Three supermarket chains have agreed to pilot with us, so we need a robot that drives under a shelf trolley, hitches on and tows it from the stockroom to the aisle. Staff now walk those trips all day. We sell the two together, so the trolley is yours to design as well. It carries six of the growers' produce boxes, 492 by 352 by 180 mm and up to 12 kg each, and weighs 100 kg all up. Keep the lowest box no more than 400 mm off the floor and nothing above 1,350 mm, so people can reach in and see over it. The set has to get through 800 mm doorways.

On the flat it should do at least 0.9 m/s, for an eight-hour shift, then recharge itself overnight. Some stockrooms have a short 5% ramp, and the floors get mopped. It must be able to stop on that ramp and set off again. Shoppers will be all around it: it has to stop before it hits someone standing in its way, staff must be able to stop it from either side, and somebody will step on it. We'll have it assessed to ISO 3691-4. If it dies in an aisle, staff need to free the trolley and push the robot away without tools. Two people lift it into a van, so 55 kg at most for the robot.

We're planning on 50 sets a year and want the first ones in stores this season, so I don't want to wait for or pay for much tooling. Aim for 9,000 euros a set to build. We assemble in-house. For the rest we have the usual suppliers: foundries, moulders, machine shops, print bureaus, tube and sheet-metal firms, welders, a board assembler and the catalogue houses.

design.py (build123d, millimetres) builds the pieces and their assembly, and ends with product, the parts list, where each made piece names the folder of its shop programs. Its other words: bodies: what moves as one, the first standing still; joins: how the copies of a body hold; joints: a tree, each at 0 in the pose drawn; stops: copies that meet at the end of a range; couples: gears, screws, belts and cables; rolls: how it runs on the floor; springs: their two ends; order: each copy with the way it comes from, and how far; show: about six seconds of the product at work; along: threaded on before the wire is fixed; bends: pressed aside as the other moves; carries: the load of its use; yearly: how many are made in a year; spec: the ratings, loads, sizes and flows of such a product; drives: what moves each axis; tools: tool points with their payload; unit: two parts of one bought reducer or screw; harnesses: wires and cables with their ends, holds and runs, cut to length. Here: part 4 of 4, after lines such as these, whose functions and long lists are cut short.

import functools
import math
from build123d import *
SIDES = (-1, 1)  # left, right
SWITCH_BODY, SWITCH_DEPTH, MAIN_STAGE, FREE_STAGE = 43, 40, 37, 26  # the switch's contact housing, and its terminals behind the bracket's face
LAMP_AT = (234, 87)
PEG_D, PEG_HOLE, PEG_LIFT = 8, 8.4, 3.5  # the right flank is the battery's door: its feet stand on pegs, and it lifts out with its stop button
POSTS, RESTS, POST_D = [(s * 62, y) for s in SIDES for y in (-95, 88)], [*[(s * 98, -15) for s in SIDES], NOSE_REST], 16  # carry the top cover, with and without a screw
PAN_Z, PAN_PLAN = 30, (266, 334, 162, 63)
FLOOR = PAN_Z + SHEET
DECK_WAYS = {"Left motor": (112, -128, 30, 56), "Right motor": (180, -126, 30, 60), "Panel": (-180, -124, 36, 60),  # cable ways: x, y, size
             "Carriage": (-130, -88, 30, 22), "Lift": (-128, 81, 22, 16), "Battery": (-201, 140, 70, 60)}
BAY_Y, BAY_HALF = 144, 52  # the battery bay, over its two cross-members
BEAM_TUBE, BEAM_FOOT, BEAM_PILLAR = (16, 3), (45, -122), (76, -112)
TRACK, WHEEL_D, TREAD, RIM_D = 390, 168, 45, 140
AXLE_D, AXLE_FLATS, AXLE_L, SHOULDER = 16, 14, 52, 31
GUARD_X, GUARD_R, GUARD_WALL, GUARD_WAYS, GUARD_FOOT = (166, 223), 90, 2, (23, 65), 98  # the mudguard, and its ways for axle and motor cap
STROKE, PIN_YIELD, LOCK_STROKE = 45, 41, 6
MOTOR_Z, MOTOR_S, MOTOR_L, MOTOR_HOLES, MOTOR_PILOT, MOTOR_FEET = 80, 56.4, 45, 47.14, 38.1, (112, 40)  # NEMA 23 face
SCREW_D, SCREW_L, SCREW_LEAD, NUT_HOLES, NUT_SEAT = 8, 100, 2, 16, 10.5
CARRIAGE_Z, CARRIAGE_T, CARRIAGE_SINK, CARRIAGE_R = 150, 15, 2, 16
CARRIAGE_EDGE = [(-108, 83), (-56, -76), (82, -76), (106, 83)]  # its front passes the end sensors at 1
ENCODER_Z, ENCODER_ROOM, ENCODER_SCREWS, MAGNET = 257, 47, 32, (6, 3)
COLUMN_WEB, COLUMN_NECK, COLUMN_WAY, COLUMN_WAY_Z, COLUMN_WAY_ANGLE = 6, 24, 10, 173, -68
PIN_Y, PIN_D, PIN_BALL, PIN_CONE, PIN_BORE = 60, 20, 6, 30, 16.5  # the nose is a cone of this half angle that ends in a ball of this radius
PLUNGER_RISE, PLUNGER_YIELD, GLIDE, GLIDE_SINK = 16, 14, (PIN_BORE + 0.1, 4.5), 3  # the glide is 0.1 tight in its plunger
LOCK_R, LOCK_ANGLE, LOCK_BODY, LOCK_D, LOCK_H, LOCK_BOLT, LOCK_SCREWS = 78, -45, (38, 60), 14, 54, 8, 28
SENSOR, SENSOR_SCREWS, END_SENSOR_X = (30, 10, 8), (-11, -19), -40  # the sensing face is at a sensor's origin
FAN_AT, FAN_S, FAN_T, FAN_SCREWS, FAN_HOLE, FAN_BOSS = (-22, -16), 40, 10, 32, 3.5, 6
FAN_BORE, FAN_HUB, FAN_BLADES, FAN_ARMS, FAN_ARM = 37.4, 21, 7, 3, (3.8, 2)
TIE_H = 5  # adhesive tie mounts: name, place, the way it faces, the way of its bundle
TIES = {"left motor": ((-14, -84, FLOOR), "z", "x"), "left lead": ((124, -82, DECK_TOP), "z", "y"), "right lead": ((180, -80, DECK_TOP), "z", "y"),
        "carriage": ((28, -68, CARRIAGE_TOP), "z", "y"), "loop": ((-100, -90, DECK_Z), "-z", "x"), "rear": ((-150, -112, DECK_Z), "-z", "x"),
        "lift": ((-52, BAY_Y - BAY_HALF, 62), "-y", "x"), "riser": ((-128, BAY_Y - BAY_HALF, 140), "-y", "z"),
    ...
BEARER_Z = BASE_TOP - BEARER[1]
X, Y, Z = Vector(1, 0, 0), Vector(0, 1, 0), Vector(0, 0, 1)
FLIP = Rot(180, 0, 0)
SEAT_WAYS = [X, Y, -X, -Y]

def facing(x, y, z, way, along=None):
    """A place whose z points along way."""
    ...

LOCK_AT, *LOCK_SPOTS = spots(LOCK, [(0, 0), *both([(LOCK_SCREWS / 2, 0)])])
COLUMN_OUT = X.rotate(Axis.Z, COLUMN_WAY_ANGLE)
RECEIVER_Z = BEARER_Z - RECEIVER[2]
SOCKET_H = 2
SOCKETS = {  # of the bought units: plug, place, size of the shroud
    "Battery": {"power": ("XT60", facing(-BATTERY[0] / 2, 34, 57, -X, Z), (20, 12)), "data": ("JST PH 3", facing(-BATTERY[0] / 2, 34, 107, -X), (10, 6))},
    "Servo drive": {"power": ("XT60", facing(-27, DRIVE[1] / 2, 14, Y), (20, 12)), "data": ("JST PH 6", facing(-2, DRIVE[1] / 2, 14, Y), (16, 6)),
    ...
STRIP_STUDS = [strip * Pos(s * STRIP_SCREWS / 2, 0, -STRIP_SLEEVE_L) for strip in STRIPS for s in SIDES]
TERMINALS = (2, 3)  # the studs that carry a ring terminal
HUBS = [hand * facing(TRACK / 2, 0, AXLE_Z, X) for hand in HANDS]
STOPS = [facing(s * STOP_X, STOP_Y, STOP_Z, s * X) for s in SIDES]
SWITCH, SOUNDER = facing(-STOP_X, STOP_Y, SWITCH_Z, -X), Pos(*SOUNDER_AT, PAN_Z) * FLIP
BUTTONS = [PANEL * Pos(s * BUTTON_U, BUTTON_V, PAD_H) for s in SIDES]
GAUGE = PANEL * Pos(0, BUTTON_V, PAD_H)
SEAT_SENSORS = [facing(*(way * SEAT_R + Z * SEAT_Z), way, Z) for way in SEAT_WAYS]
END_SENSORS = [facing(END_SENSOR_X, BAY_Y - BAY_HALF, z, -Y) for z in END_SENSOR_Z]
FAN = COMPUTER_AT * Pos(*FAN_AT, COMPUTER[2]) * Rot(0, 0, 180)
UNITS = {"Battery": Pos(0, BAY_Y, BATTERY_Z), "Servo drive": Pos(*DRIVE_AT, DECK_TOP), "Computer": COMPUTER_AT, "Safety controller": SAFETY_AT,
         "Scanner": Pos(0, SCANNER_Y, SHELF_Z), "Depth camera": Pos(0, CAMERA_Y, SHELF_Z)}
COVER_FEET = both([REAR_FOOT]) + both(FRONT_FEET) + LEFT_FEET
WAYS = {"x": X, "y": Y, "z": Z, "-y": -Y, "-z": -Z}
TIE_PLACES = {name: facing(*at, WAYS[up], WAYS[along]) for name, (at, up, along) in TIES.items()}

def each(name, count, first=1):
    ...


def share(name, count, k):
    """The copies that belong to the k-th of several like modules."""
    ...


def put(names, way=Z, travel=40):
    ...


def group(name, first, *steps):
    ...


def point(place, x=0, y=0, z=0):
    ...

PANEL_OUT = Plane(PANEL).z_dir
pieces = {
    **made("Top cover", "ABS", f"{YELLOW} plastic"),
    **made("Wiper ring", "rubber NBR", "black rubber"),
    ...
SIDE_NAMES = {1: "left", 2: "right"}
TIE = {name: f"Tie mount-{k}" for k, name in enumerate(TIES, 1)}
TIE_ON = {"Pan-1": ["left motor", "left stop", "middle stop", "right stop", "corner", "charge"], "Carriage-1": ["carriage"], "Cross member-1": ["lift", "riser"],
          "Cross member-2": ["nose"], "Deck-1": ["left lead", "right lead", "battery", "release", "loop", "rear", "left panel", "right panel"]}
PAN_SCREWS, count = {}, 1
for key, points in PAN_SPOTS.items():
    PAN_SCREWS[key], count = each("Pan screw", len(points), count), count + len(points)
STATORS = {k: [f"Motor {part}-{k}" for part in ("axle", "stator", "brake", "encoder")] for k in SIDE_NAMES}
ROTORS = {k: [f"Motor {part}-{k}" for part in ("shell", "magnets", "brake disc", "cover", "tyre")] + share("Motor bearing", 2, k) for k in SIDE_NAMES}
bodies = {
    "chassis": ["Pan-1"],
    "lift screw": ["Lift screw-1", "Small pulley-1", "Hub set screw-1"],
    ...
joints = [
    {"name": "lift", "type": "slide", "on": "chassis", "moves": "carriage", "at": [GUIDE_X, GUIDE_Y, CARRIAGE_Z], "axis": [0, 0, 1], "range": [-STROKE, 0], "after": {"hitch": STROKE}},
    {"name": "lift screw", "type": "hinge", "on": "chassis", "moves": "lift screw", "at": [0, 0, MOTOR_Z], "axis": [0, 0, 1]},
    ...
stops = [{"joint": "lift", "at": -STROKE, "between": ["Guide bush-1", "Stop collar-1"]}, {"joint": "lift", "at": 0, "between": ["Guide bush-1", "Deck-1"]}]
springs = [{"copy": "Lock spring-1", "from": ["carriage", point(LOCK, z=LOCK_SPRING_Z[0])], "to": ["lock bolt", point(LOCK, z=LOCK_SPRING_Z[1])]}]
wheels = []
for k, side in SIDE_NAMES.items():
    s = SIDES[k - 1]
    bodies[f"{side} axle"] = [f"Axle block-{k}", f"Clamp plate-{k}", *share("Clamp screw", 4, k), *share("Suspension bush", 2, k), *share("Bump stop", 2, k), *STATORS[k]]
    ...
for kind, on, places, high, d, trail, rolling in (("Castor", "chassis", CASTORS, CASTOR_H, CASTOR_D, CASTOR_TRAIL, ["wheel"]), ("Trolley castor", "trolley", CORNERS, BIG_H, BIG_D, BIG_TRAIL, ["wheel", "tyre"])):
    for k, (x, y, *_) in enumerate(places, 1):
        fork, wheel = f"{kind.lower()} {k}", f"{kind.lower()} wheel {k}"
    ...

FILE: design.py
END_POSTS = {0: ["Hoop-1"], 1: each("Middle post", 3), 2: each("Middle post", 3), 3: each("Upright", 2)}
welds = [  # MIG, in a jig
    *[(end, side) for end in each("Base end", 2) + each("Bearer", 2) for side in each("Base side", 2)],
    *[("Base sheet-1", tube) for tube in each("Base end", 2) + each("Base side", 2) + each("Bearer", 2) + each("Pin cap", 2)],
    *[(f"Leg-{k}", f"Base side-{(k + 1) // 2}") for k in range(1, 5)],
    *[(f"Gusset-{k}", f"Leg-{(k + 1) // 2}") for k in range(1, 9)],
    *[(f"Gusset-{k}", f"Base end-{k // 2 % 2 + 1}" if k % 2 else f"Base side-{(k + 2) // 4}") for k in range(1, 9)],
    *[pair for k in (1, 2) for pair in (("Hoop-1", f"Base side-{k}"), (f"Upright-{k}", f"Base side-{k}"), (f"Side bar-{k}", "Hoop-1"), (f"Side bar-{k}", f"Upright-{k}"),
                                        (f"Middle post-{k}", f"Side bar-{k}"), (f"Long box stop-{k}", f"Side bar-{k}"), (f"Short box stop-{k}", f"Side bar-{k}"),
                                        (f"Runner-{k}", "Shelf rail-1"), (f"Runner-{k}", "Shelf rail-4"))],
    *[pair for k in (1, 2) for pair in ((f"Base sleeve-{k}", f"Base side-{k}"), (f"Bar sleeve-{k}", f"Side bar-{k}"))],
    *[(f"Bearer sleeve-{k + 1}", f"Bearer-{k % 2 + 1}") for k in range(4)],
    *[(f"Shelf tie-{k + 1}", rail) for k in range(4) for rail in share("Shelf rail", 2, 5 + k % 2)],
    *[(f"Shelf rail-{k + 1}", post) for k in range(12) for post in END_POSTS[k % 4]],
    *[(f"Guard rail-{k + 1}", post) for k in range(6) for post in END_POSTS[(0, 1, 3)[k % 3]]]]
INSERTS = {"Rear panel-1": each("Cover insert", 2), "Left nose-1": each("Cover insert", 3, 3), "Right nose-1": each("Cover insert", 3, 6),
           "Left flank-1": each("Cover insert", 3, 9)}
CROSS_NUTS = {k: (share("Cross member nut", 3, k), share("Cross member nut", 3, k + 2)) for k in (1, 2)}
FRAME_NUTS = {k: (share("Guide frame nut", 2, k), share("Guide frame nut", 2, k + 2)) for k in (1, 2)}
BRACKET_NUTS = {"Pan-1": each("Pan nut", 4), "Sensor bracket-1": each("Bracket nut", 4), "Lift bracket-1": each("Bracket nut", 4, 5), "Button bracket-1": each("Bracket nut", 2, 9),
                **{f"Castor bracket-{k}": share("Castor nut", 4, k) + share("Castor nut", 4, k + 2) for k in (1, 2)}}
joins = [
    *[[a, b, "weld"] for a, b in welds],
    *[[nut, f"{sheet}-{k}", "press"] for sheet, nuts in (("Cross member", CROSS_NUTS), ("Guide frame", FRAME_NUTS)) for k in (1, 2) for row in nuts[k] for nut in row],
    *[[sleeve, "Pin bar-1", "press"] for sleeve in each("Pin sleeve", 4)],
    *[join for k in (1, 2) for join in ([f"Guide bush-{k}", "Carriage-1", "press"], [f"Tube plug-{k}", f"Upright-{k}", "press"], [f"Plunger glide-{k}", f"Plunger-{k}", "press"],
                                        [f"Battery pad-{k}", "Battery-1", "glue"], [f"Battery rail-{k}", f"Cross member-{k}", "glue"])],
    ["Shaft bush-1", "Castor beam-1", "press"], ["Shaft bush-2", "Deck-1", "press"],
    *[[nut, bracket, "press"] for bracket, nuts in BRACKET_NUTS.items() for nut in nuts],
    *[[f"Post plug-{k}", f"Middle post-{k}", "press"] for k in range(1, 4)], *[[f"Runner plug-{k}", f"Runner-{(k + 1) // 2}", "press"] for k in range(1, 5)],
    *[[insert, cover, "press"] for cover, inserts in INSERTS.items() for insert in inserts],
    *[[insert, "Rear panel-1", "press"] for insert in each("Light insert", 4) + each("Plate insert", 4)],
    *[[insert, f"Mudguard-{k}", "press"] for k in (1, 2) for insert in share("Mudguard insert", 2, k)],
    *[[TIE[name], on, "glue"] for on, names in TIE_ON.items() for name in names],
    *[[f"{way} edging-1", "Deck-1", "glue"] for way in DECK_WAYS], *[[lens, "Rear panel-1", "glue"] for lens in each("Light lens", 2)],
    ["Magnet-1", "Spindle-1", "glue"], ["Wiper ring-1", "Top cover-1", "glue"], ["Knob seal-1", "Top cover-1", "glue"], ["Display-1", "Rear panel-1", "glue"],
    *[[f"Seat target-{k}", f"Pin tail-{k}", "glue"] for k in range(1, 5)],
    *[[f"Box-{(k + 1) // 2}", f"Shelf rail-{k}", "rests"] for k in range(1, 13)],
]


def clinch(bracket):
    return put(BRACKET_NUTS[bracket], Z, 10)


def ties(on, way=Z):
    return put([TIE[name] for name in TIE_ON[on] if WAYS[TIES[name][1]] == way], way, 15)


def drive_module(k):
    out = SIDES[k - 1] * X
    return [group(f"wheel {k}", f"Axle block-{k}", put(share("Suspension bush", 2, k), -Z, 60), put(STATORS[k] + ROTORS[k], out, 60), put(f"Clamp plate-{k}", -Z), put(share("Clamp screw", 4, k), -Z)),
            group(f"drive {k}", f"Guide frame-{k}", put(FRAME_NUTS[k][0], Z, 10), put(FRAME_NUTS[k][1], -Z, 10), put(share("Droop stop", 2, k), out), put(f"@wheel {k}", out, 80),
                  put(share("Suspension rod", 2, k), Z, 160), put(share("Suspension rod screw", 2, k), -Z),
                  *[put(share(name, 2, k), Z, 80) for name in ("Bump stop", "Suspension spring", "Spring cap", "Spring cap screw")]),
            put(f"@drive {k}", Z, 200), group(f"mudguard {k}", f"Mudguard-{k}", put(share("Mudguard insert", 2, k), -Z, 20)), put(f"@mudguard {k}", Z, 160)]


def castor(k):
    return [put(f"Castor well-{k}", -Z, 50), put([f"Castor {part}-{k}" for part in ("plate", "fork", "wheel")], -Z, 50),
            *[{"put": share("Castor screw", 2, 2 * k - (s < 0)), "path": [[0, 0, -11], [s * 10, 0, 0], [0, 0, -70]]} for s in SIDES]]


def front_castor(k):
    return [group(f"castor {k}", f"Castor bracket-{k}", clinch(f"Castor bracket-{k}"), *castor(k + 2)), put(f"@castor {k}", Z, 80)]


def strap(k):
    return {"put": [f"Battery strap-{k}"], "path": [[0, 0, 3], [SIDES[k - 1] * 60, 0, 0]]}


def cross_member(k):
    return [group(f"cross {k}", f"Cross member-{k}", put(CROSS_NUTS[k][0], Z, 10), put(CROSS_NUTS[k][1], -Z, 10), ties(f"Cross member-{k}", SIDES[k - 1] * Y),
                  put(f"Battery rail-{k}", Z, 10), *([put(each("Inductive sensor", 2, 5), -Y), put(each("Sensor screw", 4), -Y)] if k == 1 else [])), put(f"@cross {k}", Z, 260)]


def cover(name, way, *steps):
    return [group(name.lower(), f"{name}-1", put(INSERTS[f"{name}-1"], -Z, 20), *steps), put(f"@{name.lower()}", way, 120)]


# Screws without a lock nut have a nylon locking patch, and leg and castor stems go in with thread locker; neither is listed
order = [
    {"put": ["Pan-1"]}, put(each("Pan nut", 4), -Z, 10), ties("Pan-1"), put([*each("Floor lamp", 2), "Sounder-1"], -Z), put([*each("Floor lamp nut", 2), "Panel nut-2"]),
    *front_castor(1), *front_castor(2), put(PAN_SCREWS["hats"], -Z),
    *drive_module(1), *drive_module(2), put(PAN_SCREWS["frames"] + each("Mudguard screw", 4), -Z),
    group("beam", "Castor beam-1", put("Shaft bush-1"), *castor(1), *castor(2)), put("Beam foot-1"), put("@beam", Z, 80), put(each("Beam foot screw", 2), -Z, 60),
    group("lift drive", "Lift bracket-1", clinch("Lift bracket-1"), put(["Lift motor-1", "Lift screw-1"], -Z, 160), put(each("Lift motor screw", 4), Z, 110), put("Small pulley-1", Z, 110),
          put("Hub set screw-1", Y)), put("@lift drive", Z, 160),
    group("knob shaft", "Knob shaft-1", put("Large pulley-1", -Z), put("Set collar-1", Z, 90), put(each("Hub set screw", 2, 2), -Y)), put("@knob shaft"), {"put": ["Knob belt-1"], "in_place": "wound"},
    put(each("Lift rod", 2), Z, 160), put(each("Lift rod washer", 2), -Z), put(each("Lift rod screw", 2), -Z), put(each("Stop collar", 2), Z, 160),
    group("column", "Column-1", put("Swivel encoder-1"), put(each("Encoder screw", 2))),
    group("carriage", "Carriage-1", put(each("Guide bush", 2), -Z), put("Lift nut-1", -Z), put(each("Flange screw", 4), -Z), put("@column"), put(each("Column screw", 4), -Z),
          put(["Slewing outer ring-1", "Slewing inner ring-1"]), put(each("Outer ring screw", 6)),
          put(["Lock solenoid-1", "Lock spring-1", "Lock bolt-1"], -Z, 70), put(each("Solenoid screw", 2)),
          *[put(names, way) for k, way in enumerate(SEAT_WAYS, 1) for names in (f"Inductive sensor-{k}", share("Seat sensor screw", 2, k))], ties("Carriage-1")),
    put("@carriage", Z, 110), put(PAN_SCREWS["lift"], -Z),  # the carriage's nut centres the motor before its bracket is screwed down
    *cross_member(1), *cross_member(2), put(PAN_SCREWS["crosses"], -Z),
    group("battery", "Battery-1", put(each("Battery pad", 2))), put("@battery", X, 420), strap(1), strap(2), put(each("Strap screw", 4)),
    group("charger", "Charging block-1", put(each("Strip sleeve", 4), -Y), put(each("Charging strip", 2), Y), put(each("Strip screw", 4), Y), put(each("Strip nut", 4), -Y)),
    group("sensors", "Sensor bracket-1", clinch("Sensor bracket-1"), put("Scanner-1"), put(each("Scanner screw", 4), -Z, 60), put("Depth camera-1"), put(each("Camera screw", 2), Z, 100), put("@charger", Y),
          put(each("Charging block screw", 2), Y)),
    put("@sensors", Z, 160), put(PAN_SCREWS["shelf"], -Z), put(each("Computer spacer", 4), Y), put(["Computer-1", *each("Aerial", 2)], Y), put(each("Computer screw", 4), Y),
    put(["Fan frame-1", "Fan rotor-1"], Y), put(each("Fan screw", 4), Y), put("Safety controller-1", Y), put(each("Nose screw", 4), Y),
    group("buttons", "Button bracket-1", clinch("Button bracket-1"), put(["Stop button-1", "Stop mushroom-1"], -X), put("Stop button nut-1", X), put("Main switch-1", X), put("Panel nut-1", -X)),
    put("@buttons", Z, 160), put(PAN_SCREWS["stop"], -Z),
    group("deck", "Deck-1", put([f"{way} edging-1" for way in DECK_WAYS], Z, 15), ties("Deck-1"), ties("Deck-1", -Z), put("Shaft bush-2", -Z), put(each("Cover post", len(POSTS + RESTS))),
          put(each("Cover post screw", len(POSTS + RESTS)), -Z)),
    put(each("Beam pillar", 2), Z, 110), put("@deck", Z, 110), put(each("Lift rod washer", 2, 3)), put(each("Lift rod screw", 2, 3)), put(each("Deck screw", 10)), put(each("Beam pillar screw", 2), Z, 120),
    put(each("Board standoff", 8)), put(["Power board-1", "Controller board-1", "Servo drive-1"]), put(each("Board screw", 8) + each("Drive screw", 4)),
    *[group(f"tail {k}", f"Pin tail-{k}", put(f"Seat target-{k}", Z, 110)) for k in range(1, 5)],
    group("head", "Pin bar-1", put(each("Pin sleeve", 4), -Z), put("Spindle-1", -Z, 80), put("Magnet-1", -Z, 60), put("Drum-1", -Z, 80), put("Index ring-1", -Z), put(each("Drum screw", 4), Z, 90),
          put(each("Pin spring", 2) + each("Plunger spring", 2), Z, 90), put(each("Coupling pin", 2) + each("Plunger", 2), Z, 100), put([f"@tail {k}" for k in range(1, 5)], -Z, 100),
          put(each("Plunger glide", 2))),
    put("@head", Z, 90), put(each("Inner ring screw", 6)),
    *cover("Rear panel", -Y, put(each("Light insert", 4), -PANEL_OUT, 10), put(each("Plate insert", 4), PANEL_OUT), put(each("Light lens", 2), -PANEL_OUT), put(each("Light board", 2), -PANEL_OUT),
           put(each("Light screw", 4), -PANEL_OUT), put("Plate holder-1", PANEL_OUT), put("Name plate-1", PANEL_OUT), put(each("Plate screw", 4), PANEL_OUT),
           put(["Power button-1", "Power button cap-1"], PANEL_OUT), put(["Reset button-1", "Reset button cap-1"], PANEL_OUT), put(each("Button nut", 2), -PANEL_OUT), put("Display-1", PANEL_OUT)),
    *cover("Left nose", Y), *cover("Right nose", Y), *cover("Left flank", -X), put(each("Cover foot screw", len(COVER_FEET)), -Z),
    group("right flank", "Right flank-1", put(["Stop button-2", "Stop mushroom-2"], X), put("Stop button nut-2", -X)), {"put": ["@right flank"], "path": [[0, 0, PEG_LIFT], [120, 0, 0]]},
    put(each("Cover ear screw", 6)),
    put("Top cover-1", Z, 180), put(each("Top cover washer", 4)), put(each("Top cover screw", 4)), put(["Wiper ring-1", "Knob seal-1"], Z, 100), put("Lowering knob-1"), put("Hub set screw-4", -Y),
    group("trolley", "Base side-1", put(each("Base end", 2) + each("Bearer", 2), X), put("Base side-2", X), put(each("Base sleeve", 2) + each("Bearer sleeve", 4)),
          put(each("Leg", 4), -Z), put(each("Gusset", 8), -Z, 150), put("Base sheet-1"), put(each("Pin cap", 2)),
          put(["Hoop-1", *each("Upright", 2)]), put(each("Rack spacer", 2)), put("Side bar-1", -X), put("Side bar-2", X), put(each("Bar sleeve", 2)), put(each("Middle post", 2)),
          put("Shelf rail-1", -Y, 60), put("Shelf rail-4", Y, 60), put(each("Runner", 2), -Y, 720), put([f"Shelf rail-{k}" for k in (2, 6, 10)] + ["Guard rail-2", "Guard rail-5"], -Y),
          put("Middle post-3", Y), put([f"Shelf rail-{k}" for k in (3, 7, 11)], Y), put(["Shelf rail-5", "Shelf rail-9", "Guard rail-1", "Guard rail-4"], Y),
          put(["Shelf rail-8", "Shelf rail-12", "Guard rail-3", "Guard rail-6"], -Y), put(["Long box stop-1", "Short box stop-1"], -X), put(["Long box stop-2", "Short box stop-2"], X),
          put(each("Shelf tie", 4), -Z), put(each("Tube plug", 2) + each("Post plug", 3)), put(["Runner plug-1", "Runner plug-3"], -Y), put(["Runner plug-2", "Runner plug-4"], Y),
          put(each("Rack screw", 2), Z, 80), put(each("Rack nut", 2), -Z), put("Receiver plate-1", -Z), put(each("Receiver screw", 4), -Z, 50), put(each("Receiver nut", 4), Z, 20),
          put(each("Leg stem", 4), -Z), *[put([f"Trolley castor {part}-{k}" for part in ("head", "fork", "wheel", "tyre")], -Z) for k in range(1, 5)]),
    put("@trolley", Z, 340), {"put": each("Box", 2), "path": [[0, 0, 19], [560, 0, 0]]}, put(each("Box", 2, 3), X, 620), put(each("Box", 2, 5), Z, 100),
]


def way_of(place, axis="z"):
    return [round(v, 3) for v in getattr(Plane(place), f"{axis}_dir")]


def end(on, by, place, **more):
    """A wire end that leaves along the z of its place, with its pins along x."""
    return {"on": on, "by": by, "at": point(place), "out": way_of(place), "row": way_of(place, "x"), **more}


def terminal(stage, way):
    """A screw terminal in one side of the main switch's housing."""
    return end("Main switch-1", "screw", SWITCH * facing(*(way * SWITCH_BODY / 2 - Z * stage), way))


def plug(unit, use, **more):
    by, place, _ = SOCKETS[unit][use]
    return end(f"{unit}-1", by, UNITS[unit] * place * Pos(0, 0, SOCKET_H), **more)


def board(name, ref, k=1, **more):
    return {"board": f"{name} board-{k}", "ref": ref, **more}


def tied(d, *names):
    """Cable ties round a bundle of diameter d."""
    return {name: {"tie": TIE[name], "at": point(TIE_PLACES[name], z=TIE_H + d / 2), "along": way_of(TIE_PLACES[name], "x")} for name in names}


COLOURS = {"GND": "black", "+24V": "red", "AUX24": "brown", "+12V": "orange", "+5V": "pink", "CANH": "yellow", "CANL": "green", "U": "yellow", "V": "green", "W": "blue"}


def wires(nets, a, b, size, first=1, pins=None, amps=0.1):
    """Wires for nets in a row, from pin first of the end a to the pins of the end b."""
    return [[net, f"{a}.{first + k}", f"{b}.{pins[k] if pins else k + 1}", f"{size} {COLOURS.get(net, ('white', 'blue', 'violet', 'grey')[k % 4])}", amps] for k, net in enumerate(nets.split())]


def link(name, after, a, b, via, cover=None, **content):
    """A harness of one run."""
    run = ["a", *via, "b"]
    return {"name": name, "after": after, "ends": {"a": a, "b": b}, "runs": [{"via": run, "cover": cover} if cover else run], **content}


def motor_lead(k, holds, via, tails, **taped):
    side = SIDE_NAMES[k]
    return {"name": f"{side} motor".capitalize(), "after": "Drive screw-1", "holds": {**tied(7, *holds), **taped},
            "ends": {"motor": end(f"Motor axle-{k}", "lead", HUBS[k - 1] * Pos(0, 0, -SHOULDER - AXLE_L) * FLIP),
                     **{use: plug("Servo drive", f"{side} {use}", keyed="reaches only its own socket") for use in ("phases", "signals")}},
            "runs": [{"via": ["motor", *via, holds[-1]], "cover": "braid"}, [holds[-1], tails[0], "phases"], [holds[-1], tails[1], "signals"]],
            "wires": wires("U V W", "motor", "phases", "AWG18 silicone", amps=5) + wires("+5V GND A B HALL1 HALL2 HALL3 BRAKE+ BRAKE-", "motor", "signals", "AWG26 flex", 4, amps=0.4)}


def sensor_lead(k):
    return end(f"Inductive sensor-{k}", "lead", (SEAT_SENSORS + END_SENSORS)[k - 1] * facing(SENSOR[1] / 2 - SENSOR[0], 0, SENSOR[2] / 2, -X))


def stop_lead(k):
    return end(f"Stop button-{k}", "lead", STOPS[k - 1] * Pos(0, 0, -28) * FLIP)


def lamp_lead(k):
    return end(f"Floor lamp-{k}", "lead", Pos(SIDES[k - 1] * LAMP_AT[0], LAMP_AT[1], PAN_Z + 18))

def round_column(angle, r=47, z=168):
    """A point of the wires that lie round the column's foot."""
    return point(Rot(0, 0, angle), r, 0, z)


def dressed(*via):
    return {"via": list(via), "dressed": True}


# Rails
#   36 V    battery with its own cut-off, main switch, fuse 20 A; charged at 8 A through the strips, three diodes and a 10 A fuse
#   DRIVE   36 V through K1 and K2 in series; K3 precharges for half a second. 1.3 A towing on the level, 6 A starting; the drive is set to draw 13 A at most
#   BRAKE   36 V, 0.45 A, fuse 1 A: plus from DRIVE, minus switched by SAFE; the main switch's third position, FREE, feeds both, to push the robot by hand
#   24 V    converter on the power board, fuse 2.5 A, load 1 A besides SAFE24; AUX24 behind 1 A on the controller board
#   LOGIC   24 V behind 1 A and no relay, 0.17 A: the drive's logic, and from it the wheels' encoders and Hall sensors, stay live in every stop
#   SAFE24  24 V through the force-guided relays K4 and K5 in series: 0.7 A while the lift runs, or 1.7 A for 0.3 s to draw the lock
#   12 V    converter on the power board, fuse 3 A, load 2.3 A
#   5 V     converter on the controller board, fuse 1.5 A, load 0.5 A; 3.3 V from it
#   ON      the power button starts the converters and the controller board holds them on. At a second press or a low battery it asks the computer
#           over CAN to shut down, and lets go when that is done, or after a minute
#   Mean    24 V 23 W, 12 V 28 W, converters 10 W, brakes 16 W, drive 45 W for two thirds of the time: 107 W, or 860 of 1080 Wh in 8 hours
# Loads and inputs
#   wheel motors, their encoders and brakes                   servo drive (2 x 15 A), LOGIC, BRAKE         Left motor, Right motor, Drive data
#   lift motor (1.5 A), two end sensors                       DRV8825 and inputs of the controller board   Lift
#   lock and its end contacts, encoder, four seat sensors     switch and inputs of the controller board    Carriage
#   the seat sensors and the lock's LOCKED contact as well    safety controller                            Controller, Safety
#   buttons, display, lights                                  controller board                             Rear panel
#   stop buttons, scanner, sounder, floor lamps               safety controller                            Left stop, Right stop, Scanner
#   scanner's data, depth camera, fan                         computer                                     Scanner data, Camera, Fan
# Stop circuit
#   The scanner's stop opens both torque-off channels (Drive safety) and shuts the brakes (Safety); the relays stay in, and the robot goes on when the field is clear.
#   A stop button, or wheels that go on turning, also drop K1, K2, K4 and K5. There is then no reset unless EDM is closed and LIVE1, LIVE2 and FREE are dead;
#   K1 closes alone first, which proves K2 and K3 open. Each wheel's speed is read twice, from its encoder's pairs and from a Hall signal; a dead pair is a fault.
#   From speed, seat sensors and lock the safety controller picks one of eight fields, and there is no state without one. Those for travel are 80 a side wider than the vehicle.
#     1 to 3  alone: 1.8 m at full speed, 0.8 m to 0.6 m/s, 0.45 m from standstill to 0.3 m/s
#     4 to 6  coupled lengthwise: the same lengths, each with two notches for the trolley's front legs
#     7       coupled crosswise, to 0.3 m/s: 0.45 m
#     8       lock drawn or coupling unproven, spinning only: out to 25 short of the circle of the trolley's legs
#   The charging dock's tongue lies under the scan plane, so the field stays on there too. Nothing looks astern, so reversing and spinning are held
#   to 0.3 m/s at the trolley's corners, with the sounder on.
CAN, CAN_SIZE, STOP_NETS, SEATED = "GND CANH CANL", "AWG26", "TEST1 STOP1 TEST2 STOP2", "SEAT1 SEAT2 SEAT3 SEAT4 LOCKED"
harnesses = [
    {"name": "Battery", "after": "Board screw-1", "holds": tied(8, "battery"),
     "ends": {"pack": plug("Battery", "power"), "board": board("Power", "J1"),
              **{name: terminal(MAIN_STAGE, way) for name, way in (("out", -Y), ("in", X))}},
     "runs": [["pack", 75, [-190, 166, 120], "in"], ["pack", 150, [-192, 170, 130], [-188, 154, 185], "battery"], ["out", 85, [-188, 132, 188], "battery"], ["battery", 40, "board"]],
     "wires": [["GND", "pack.1", "board.1", "AWG12 silicone black", 13], ["PACK", "pack.2", "in.1", "AWG12 silicone red", 13], ["BAT", "out.1", "board.2", "AWG12 silicone red", 13]]},
    link("Battery data", "Board screw-1", board("Power", "J7"), plug("Battery", "data"), [140, [-160, 168, 204], [-174, 166, 188], [-172, 176, 158]], "twisted", wires=wires(CAN, "a", "b", CAN_SIZE)),
    link("Drive", "Board screw-1", board("Power", "J2"), plug("Servo drive", "power"), [60], wires=[["GND", "a.1", "b.1", "AWG12 silicone black", 13], ["DRIVE", "a.2", "b.2", "AWG12 silicone red", 13]]),
    link("Brake release", "Board screw-1", board("Power", "J9"), terminal(FREE_STAGE, -Y), [40, "release", 120, [-182, 160, 200], [-202, 132, 184]],
         "twisted", holds=tied(2.8, "release"), wires=wires("SPARE FREE", "a", "b", "AWG24", amps=0.45)),
    link("Drive data", "Board screw-1", board("Power", "J8"), plug("Servo drive", "data"), [125, [140, 168, 203]], "twisted", wires=wires(f"{CAN} BRAKE+ BRAKE- LOGIC", "a", "b", CAN_SIZE, amps=0.45)),
    link("Drive safety", "Board screw-1", plug("Servo drive", "safety"), plug("Safety controller", "drive"), [125, [172, 160, 202], [146, 198, 199]], "twisted",
         wires=wires("STO1 STO2 LEFT_A+ LEFT_A- LEFT_B+ LEFT_B- LEFT_HALL GND RIGHT_A+ RIGHT_A- RIGHT_B+ RIGHT_B- RIGHT_HALL GND", "a", "b", "AWG26")),
    link("Controller", "Board screw-1", board("Power", "J5"), board("Controller", "J1"), [110, [-160, 115, 205]], "twisted",
         wires=wires("+24V GND SAFE24 GND", "a", "b", "AWG22", amps=1.2) + wires(f"CANH CANL ON RESET SAFE {SEATED}", "a", "b", "AWG26", 5, range(5, 15))),
    link("Computer", "Board screw-1", board("Power", "J4"), plug("Computer", "power"), [45], "twisted", wires=wires("+12V GND CANH CANL", "a", "b", "AWG22", amps=2.3)),
    link("Safety", "Board screw-1", board("Power", "J6"), plug("Safety controller", "relays"), [80, [68, 216, 202]],
         wires=wires(f"+24V GND COIL1 COIL2 PRE EDM LIVE1 LIVE2 FREED SAFE CANH CANL RESET {SEATED}", "a", "b", "AWG24", amps=0.5)),
    {"name": "Charging", "after": "Board screw-1", "holds": tied(5, "nose", "charge"),
     "ends": {"board": board("Power", "J3"), **{name: {"on": f"Strip sleeve-{k}", "by": "ring M3", "at": point(STRIP_STUDS[k - 1]), "out": [s, 0, 0], "row": [0, -1, 0], "after": "Strip screw-1"}
                                                for name, k, s in zip(("minus", "plus"), TERMINALS, SIDES)}},
     "runs": [["board", 95, [34, 216, 200], [54, 206, 172], "nose", 150, [53, 207, 92], [44, 210, 70], [24, 220, 50], [4, 230, 42], "charge"], ["charge", 90, "minus"], ["charge", 85, "plus"]],
     "wires": [["GND", "board.1", "minus.1", "AWG16 silicone black", 8], ["CHARGE", "board.2", "plus.1", "AWG16 silicone red", 8]]},
    motor_lead(1, ["left motor", "left lead"], [160, [-76, -20, 76], [-52, -66, 50], "left motor", 130, [26, -85, 52], [44, -87, 90], "pillar", 150, [108, -118, 145], [113, -124, 188]], (42, 55),
               pillar={"by": "tape", "on": "Beam pillar-2", "at": [BEAM_PILLAR[0], BEAM_PILLAR[1] + BEAM_TUBE[0] / 2 + 3.5, 112], "along": [1, 0, 0]}),
    motor_lead(2, ["right lead"], [330, [80, -20, 88], [92, -64, 102], [138, -98, 118], [174, -122, 155], [180, -122, 188]], (42, 50)),
    {"name": "Lift", "after": "Board screw-1", "holds": tied(3.6, "riser", "lift"),
     "ends": {"driver": board("Controller", "J2"), "inputs": board("Controller", "J4"), "top": sensor_lead(5), "bottom": sensor_lead(6),
              "motor": end("Lift motor-1", "JST PH 6", facing(0, MOTOR_S / 2 + 6, MOTOR_Z - MOTOR_L + 7, Y), after="@lift drive")},
     "runs": [["driver", 75, [-126, 83, 192], "riser", 140, [-120, 85, 80], [-84, 85, 63], "lift", 90, [-6, 68, 50], "motor"], ["inputs", 80, [-134, 83, 194], "riser", 90, [-116, 88, 110], "bottom"],
              ["inputs", 115, [-134, 85, 194], [-120, 88, 168], "top"]],
     "wires": wires("A1 A2 B1 B2", "driver", "motor", "AWG24", pins=(1, 3, 4, 6), amps=1.5) + wires("AUX24 GND TOP", "inputs", "top", "AWG26") + wires("AUX24 GND BOTTOM", "inputs", "bottom", "AWG26", 4)},
    {"name": "Carriage", "after": "Board screw-1",
     "holds": {**tied(6, "loop", "carriage"),
               **{name: {"by": "tape", "on": "Column-1", "at": round_column(angle, 44.5), "along": way_of(Rot(0, 0, angle), "y")} for name, angle in (("front", 45), ("left", 225))},
               "edge": {"by": "tape", "on": "Carriage-1", "at": [40, CARRIAGE_EDGE[1][1] - 1.5, CARRIAGE_Z + CARRIAGE_T / 2], "along": [0, 0, -1]},
               "way": {"by": "glue", "on": "Column-1", "at": round_column(COLUMN_WAY_ANGLE, 38, COLUMN_WAY_Z + COLUMN_WAY / 2 - 1.3), "along": list(-COLUMN_OUT), "after": "Encoder screw-1"}},
     "ends": {"board": board("Controller", "J3", fitted_in_place=True), "lock": end("Lock solenoid-1", "lead", facing(LOCK_AT[0] - LOCK_BODY[0] / 2, LOCK_AT[1], CARRIAGE_Z - 6, -X)),
              "encoder": end("Swivel encoder-1", "JST PH 3", Pos(0, -7, ENCODER_Z) * FLIP, after="Swivel encoder-1"), **{f"seat {k}": sensor_lead(k) for k in range(1, 5)}},
     "runs": [["board", 60, [-132, -89, 194], "loop"], {"via": ["loop", 160, [-46, -92, 168], [12, -100, 168], "carriage"], "cover": "braid"},
              dressed("carriage", [29, -48, 171], round_column(-35, 46, 170), round_column(-5, 46.5, 170), "seat 1"),
              dressed("carriage", [30, -48, 170], round_column(-35, 48, 166.5), round_column(0, 47, 166.5), round_column(25, 46, 167), "front", round_column(65), round_column(85, 46.5, 169), "seat 2"),
              dressed("carriage", [25, -52, 170], round_column(-90, 47, 166.5), round_column(-115, 46, 167), "left", round_column(205), round_column(185, 46.5, 169), "seat 3"),
              dressed("carriage", [25, -51, 172], round_column(-85, 46.5, 170), "seat 4"),
              dressed("carriage", [30, -55, 173], [39, -56, 172], [40, -77.5, 171], "edge", [40, -77.5, 145], [24, -68, 144], [24, -55, 144], "lock"),
              dressed("carriage", [24, -52, 176], "way", [6, -15, 176.5], [3, -14, 184], [0, -16, 236], [0, -7, 242], "encoder")],
     "wires": (wires("SAFE24 LOCK AUX24 LOCKED DRAWN", "board", "lock", "AWG26 flex", amps=0.55) + wires("+5V GND ANGLE", "board", "encoder", "AWG26 flex", 6)
               + [wire for k in range(1, 5) for wire in wires(f"AUX24 GND SEAT{k}", "board", f"seat {k}", "AWG26 flex", 6 + 3 * k)])},
    {"name": "Rear panel", "after": "@rear panel", "holds": {**tied(4.2, "rear", "left panel"), **tied(2.6, "right panel")},
     "ends": {"board": board("Controller", "J5"), "power": end("Power button-1", "JST PH 4", BUTTONS[0] * Pos(0, 0, -30) * FLIP), "reset": end("Reset button-1", "JST XH 2", BUTTONS[1] * Pos(0, 0, -30) * FLIP),
              "display": end("Display-1", "JST GH 4", GAUGE * Pos(-9, 0, -12) * FLIP), "left": board("Light", "J1"), "right": board("Light", "J1", 2)},
     "runs": [{"via": ["board", 75, [-178, -106, 192], "rear", 90, "left panel"], "cover": "ties"}, ["board", 150, [-186, -112, 190], [-165, -116, 145], "left"],
              ["left panel", 90, [-36, -119, 150], "power"], ["left panel", 100, [-40, -134, 172], [-19, -134, 148], "display"], ["left panel", 143, "right panel"],
              ["right panel", 90, [40, -119, 150], "reset"], ["right panel", 115, [96, -132, 172], [130, -120, 142], "right"]],
     "wires": (wires("PRESS GND +5V GND", "board", "power", "AWG26") + wires("AUX24 RESET", "board", "reset", "AWG26", 5) + wires("+5V GND SCL SDA", "board", "display", "AWG26", 7)
               + wires("+5V LEFT>GND", "board", "left", "AWG26", 11, amps=0.3) + wires("+5V RIGHT>GND", "board", "right", "AWG26", 13, amps=0.3))},
    # Where it crosses the mouth of the battery bay this harness is taped flat, 5 under the pack's way
    {"name": "Left stop", "after": "@buttons",
     "holds": {**tied(5, "left stop", "middle stop"), **tied(6, "right stop", "corner"),
               **{name: {"by": "tape", "on": "Pan-1", "at": [181, BAY_Y + s * 26, FLOOR + 3], "along": [0, 1, 0]} for name, s in zip(("rear sill", "front sill"), SIDES)},
               "guard": {"by": "tape", "on": "Mudguard-2", "at": [TRACK / 2, GUARD_R + 1.5, 56], "along": [-1, 0, 0]}},
     "ends": {"button": stop_lead(1), "left lamp": lamp_lead(1), "right lamp": lamp_lead(2), "plug": plug("Safety controller", "left stop"),
              "sounder": end("Sounder-1", "lead", SOUNDER * Pos(0, 0, -26) * FLIP), "horn": plug("Safety controller", "sounder")},
     "runs": [{"via": ["button", 110, [-175, 108, 62], [-156, 88, 44], "left stop", 128, "middle stop", 128, "right stop", 80, [160, 85, 38], [178, 100, 36], "rear sill", 52, "front sill", 36, "corner",
                       108, [177, 222, 56], [184, 213, 92], "plug"], "cover": "sleeve"},
              {"via": ["left lamp", 135, [-228, 92, 62], [-205, 97, 58], [-166, 96, 52], "left stop"], "cover": "twisted"},
              {"via": ["right lamp", 52, [228, 91, 61], "guard", 90, [164, 90, 55], [150, 85, 54], [130, 81, 51], "right stop"], "cover": "twisted"},
              {"via": ["sounder", 110, [54, 66, 70], [80, 84, 52], "right stop"], "cover": "twisted"}, {"via": ["corner", 148, [180, 219, 58], [188, 208, 100], [178, 210, 150], "horn"], "cover": "twisted"}],
     "wires": (wires(STOP_NETS, "plug", "button", "AWG24") + wires("LAMP GND", "plug", "left lamp", "AWG24", 5) + wires("LAMP GND", "plug", "right lamp", "AWG24", 7)
               + wires("HORN GND", "horn", "sounder", "AWG24"))},
    link("Right stop", "@right flank", stop_lead(2), plug("Safety controller", "right stop", keyed="coding pins"), [135, [180, 150, 100], [178, 198, 132]], "sleeve", wires=wires(STOP_NETS, "a", "b", "AWG24")),
    link("Fan", "Fan screw-1", end("Fan frame-1", "lead", FAN * facing(0, -FAN_S / 2, FAN_ARM[1], -Y)), plug("Computer", "fan"), [80, [-84, 236, 164], [-98, 230, 182]], "twisted",
         wires=wires("FAN GND", "a", "b", "AWG28")),
    link("Scanner", "Nose screw-1", plug("Scanner", "power"), plug("Safety controller", "scanner"), [60],
         cables=[{"kind": "10x0.14 cable", "d": 5.4, "from": "a", "to": "b",
                  "cores": [[net, str(k), str(k), colour, 0.25] for k, (net, colour) in enumerate(zip(
                      "+24V OSSD1 GND OSSD2 FIELD_A1 FIELD_A2 FIELD_B1 FIELD_B2 FIELD_C1 FIELD_C2".split(), "brown white blue grey green yellow pink red black violet".split()), 1)]}]),
    link("Scanner data", "Nose screw-1", plug("Scanner", "network"), plug("Computer", "network"), [65, [-98, 278, 110]], cables=[{"kind": "Cat6", "d": 3.8, "from": "a", "to": "b"}]),
    link("Camera", "Nose screw-1", plug("Depth camera", "data"), plug("Computer", "camera"), [100], cables=[{"kind": "USB cable", "d": 4, "from": "a", "to": "b", "amps": 0.5}]),
]

product = {
    "name": "Under-trolley retail tug with its shelf trolley",
    "yearly": 50,
    "pieces": pieces,
    "bodies": bodies,
    "joins": joins,
    "joints": joints,
    "stops": stops,
    "springs": springs,
    "bends": [["Wiper ring-1", "Drum-1"], ["Knob seal-1", "Knob shaft-1"]],
    "couples": [{"follows": "lift screw", "drive": "lift", "ratio": -360 / SCREW_LEAD, "between": ["Lift screw-1", "Lift nut-1"], "unit": True},
                {"follows": "knob", "drive": "lift screw", "between": ["Large pulley-1", "Small pulley-1"], "belt": "Knob belt-1"}],
    "rolls": {"along": [0, 1, 0], "wheels": wheels},
    # Towing 100 kg takes 1.3 N m a wheel on the level, 2.5 up 2% and 4.3 up a 5% ramp, for a minute at most; a start at 0.25 m/s2 adds 1.5.
    # The tyres grip to 7.4 dry (friction 0.5; 6.9 at the ramp's foot, to which the drive is set) and 4.4 damp (0.3), so a damp 5% ramp is taken without a halt.
    # From 1.06 m/s the train stops in 0.6 m on a dry level floor and in 1.5 m down the damp ramp; the field reaches 1.65 m ahead of the trolley.
    # The lock draws with up to 7 N m on the head; if its contact says that it hasn't, the wheels ease the load.
    "drives": [*[{"joint": f"{side} wheel", "by": [f"Motor stator-{k}", f"Motor magnets-{k}"], "rated": 3.9, "peak": 13.2, "speed": 726, "brake": True} for k, side in SIDE_NAMES.items()],
               {"joint": "lift", "by": ["Lift motor-1", "Lift screw-1"], "rated": 450, "peak": 600, "speed": 15},
               {"joint": "lock", "by": ["Lock solenoid-1", "Lock bolt-1"], "rated": 15, "peak": 45, "speed": 80}],
    "tools": [{"on": "Pin bar-1", "at": [0, 0, RECEIVER_Z], "payload_kg": 0}],  # it carries nothing, but tows 100 kg that stand on the trolley's own castors
    "carries": [{"on": share("Shelf rail", 2, k), "newtons": 130} for k in range(1, 7)],
    "harnesses": harnesses,
    "order": order,
    "show": [{"move": {"lift": -PLUNGER_RISE, "hitch": PLUNGER_RISE, "plunger 1": PLUNGER_RISE, "plunger 2": PLUNGER_RISE}, "seconds": 1}, {"move": {"lift": -STROKE, "hitch": STROKE}, "seconds": 2.1},
             {"light": True, "seconds": 0.3}, {"move": {"lift": -PLUNGER_RISE, "hitch": PLUNGER_RISE}, "seconds": 2.1}, {"move": {"lift": 0, "hitch": 0, "plunger 1": 0, "plunger 2": 0}, "seconds": 1},
             {"move": {"roll": 700}, "seconds": 1.5}, {"move": {"lock": -LOCK_STROKE}, "seconds": 0.2}, {"move": {"swivel": 90}, "seconds": 1.5}, {"move": {"lock": 0}, "seconds": 0.2}],
    "spec": {"grams": 65000,  # estimated: 40 kg of robot, 25 kg of trolley and empty boxes
             "volts": 36, "watts": 107, "run_hours": 8,
             "loads": [*[{"on": "Coupling pin-2", "newtons": 150, "way": [0, s, 0], "at": [0, PIN_Y, BEARER_Z - 1]} for s in SIDES], {"joint": "swivel", "newton_metres": 40}]},
}
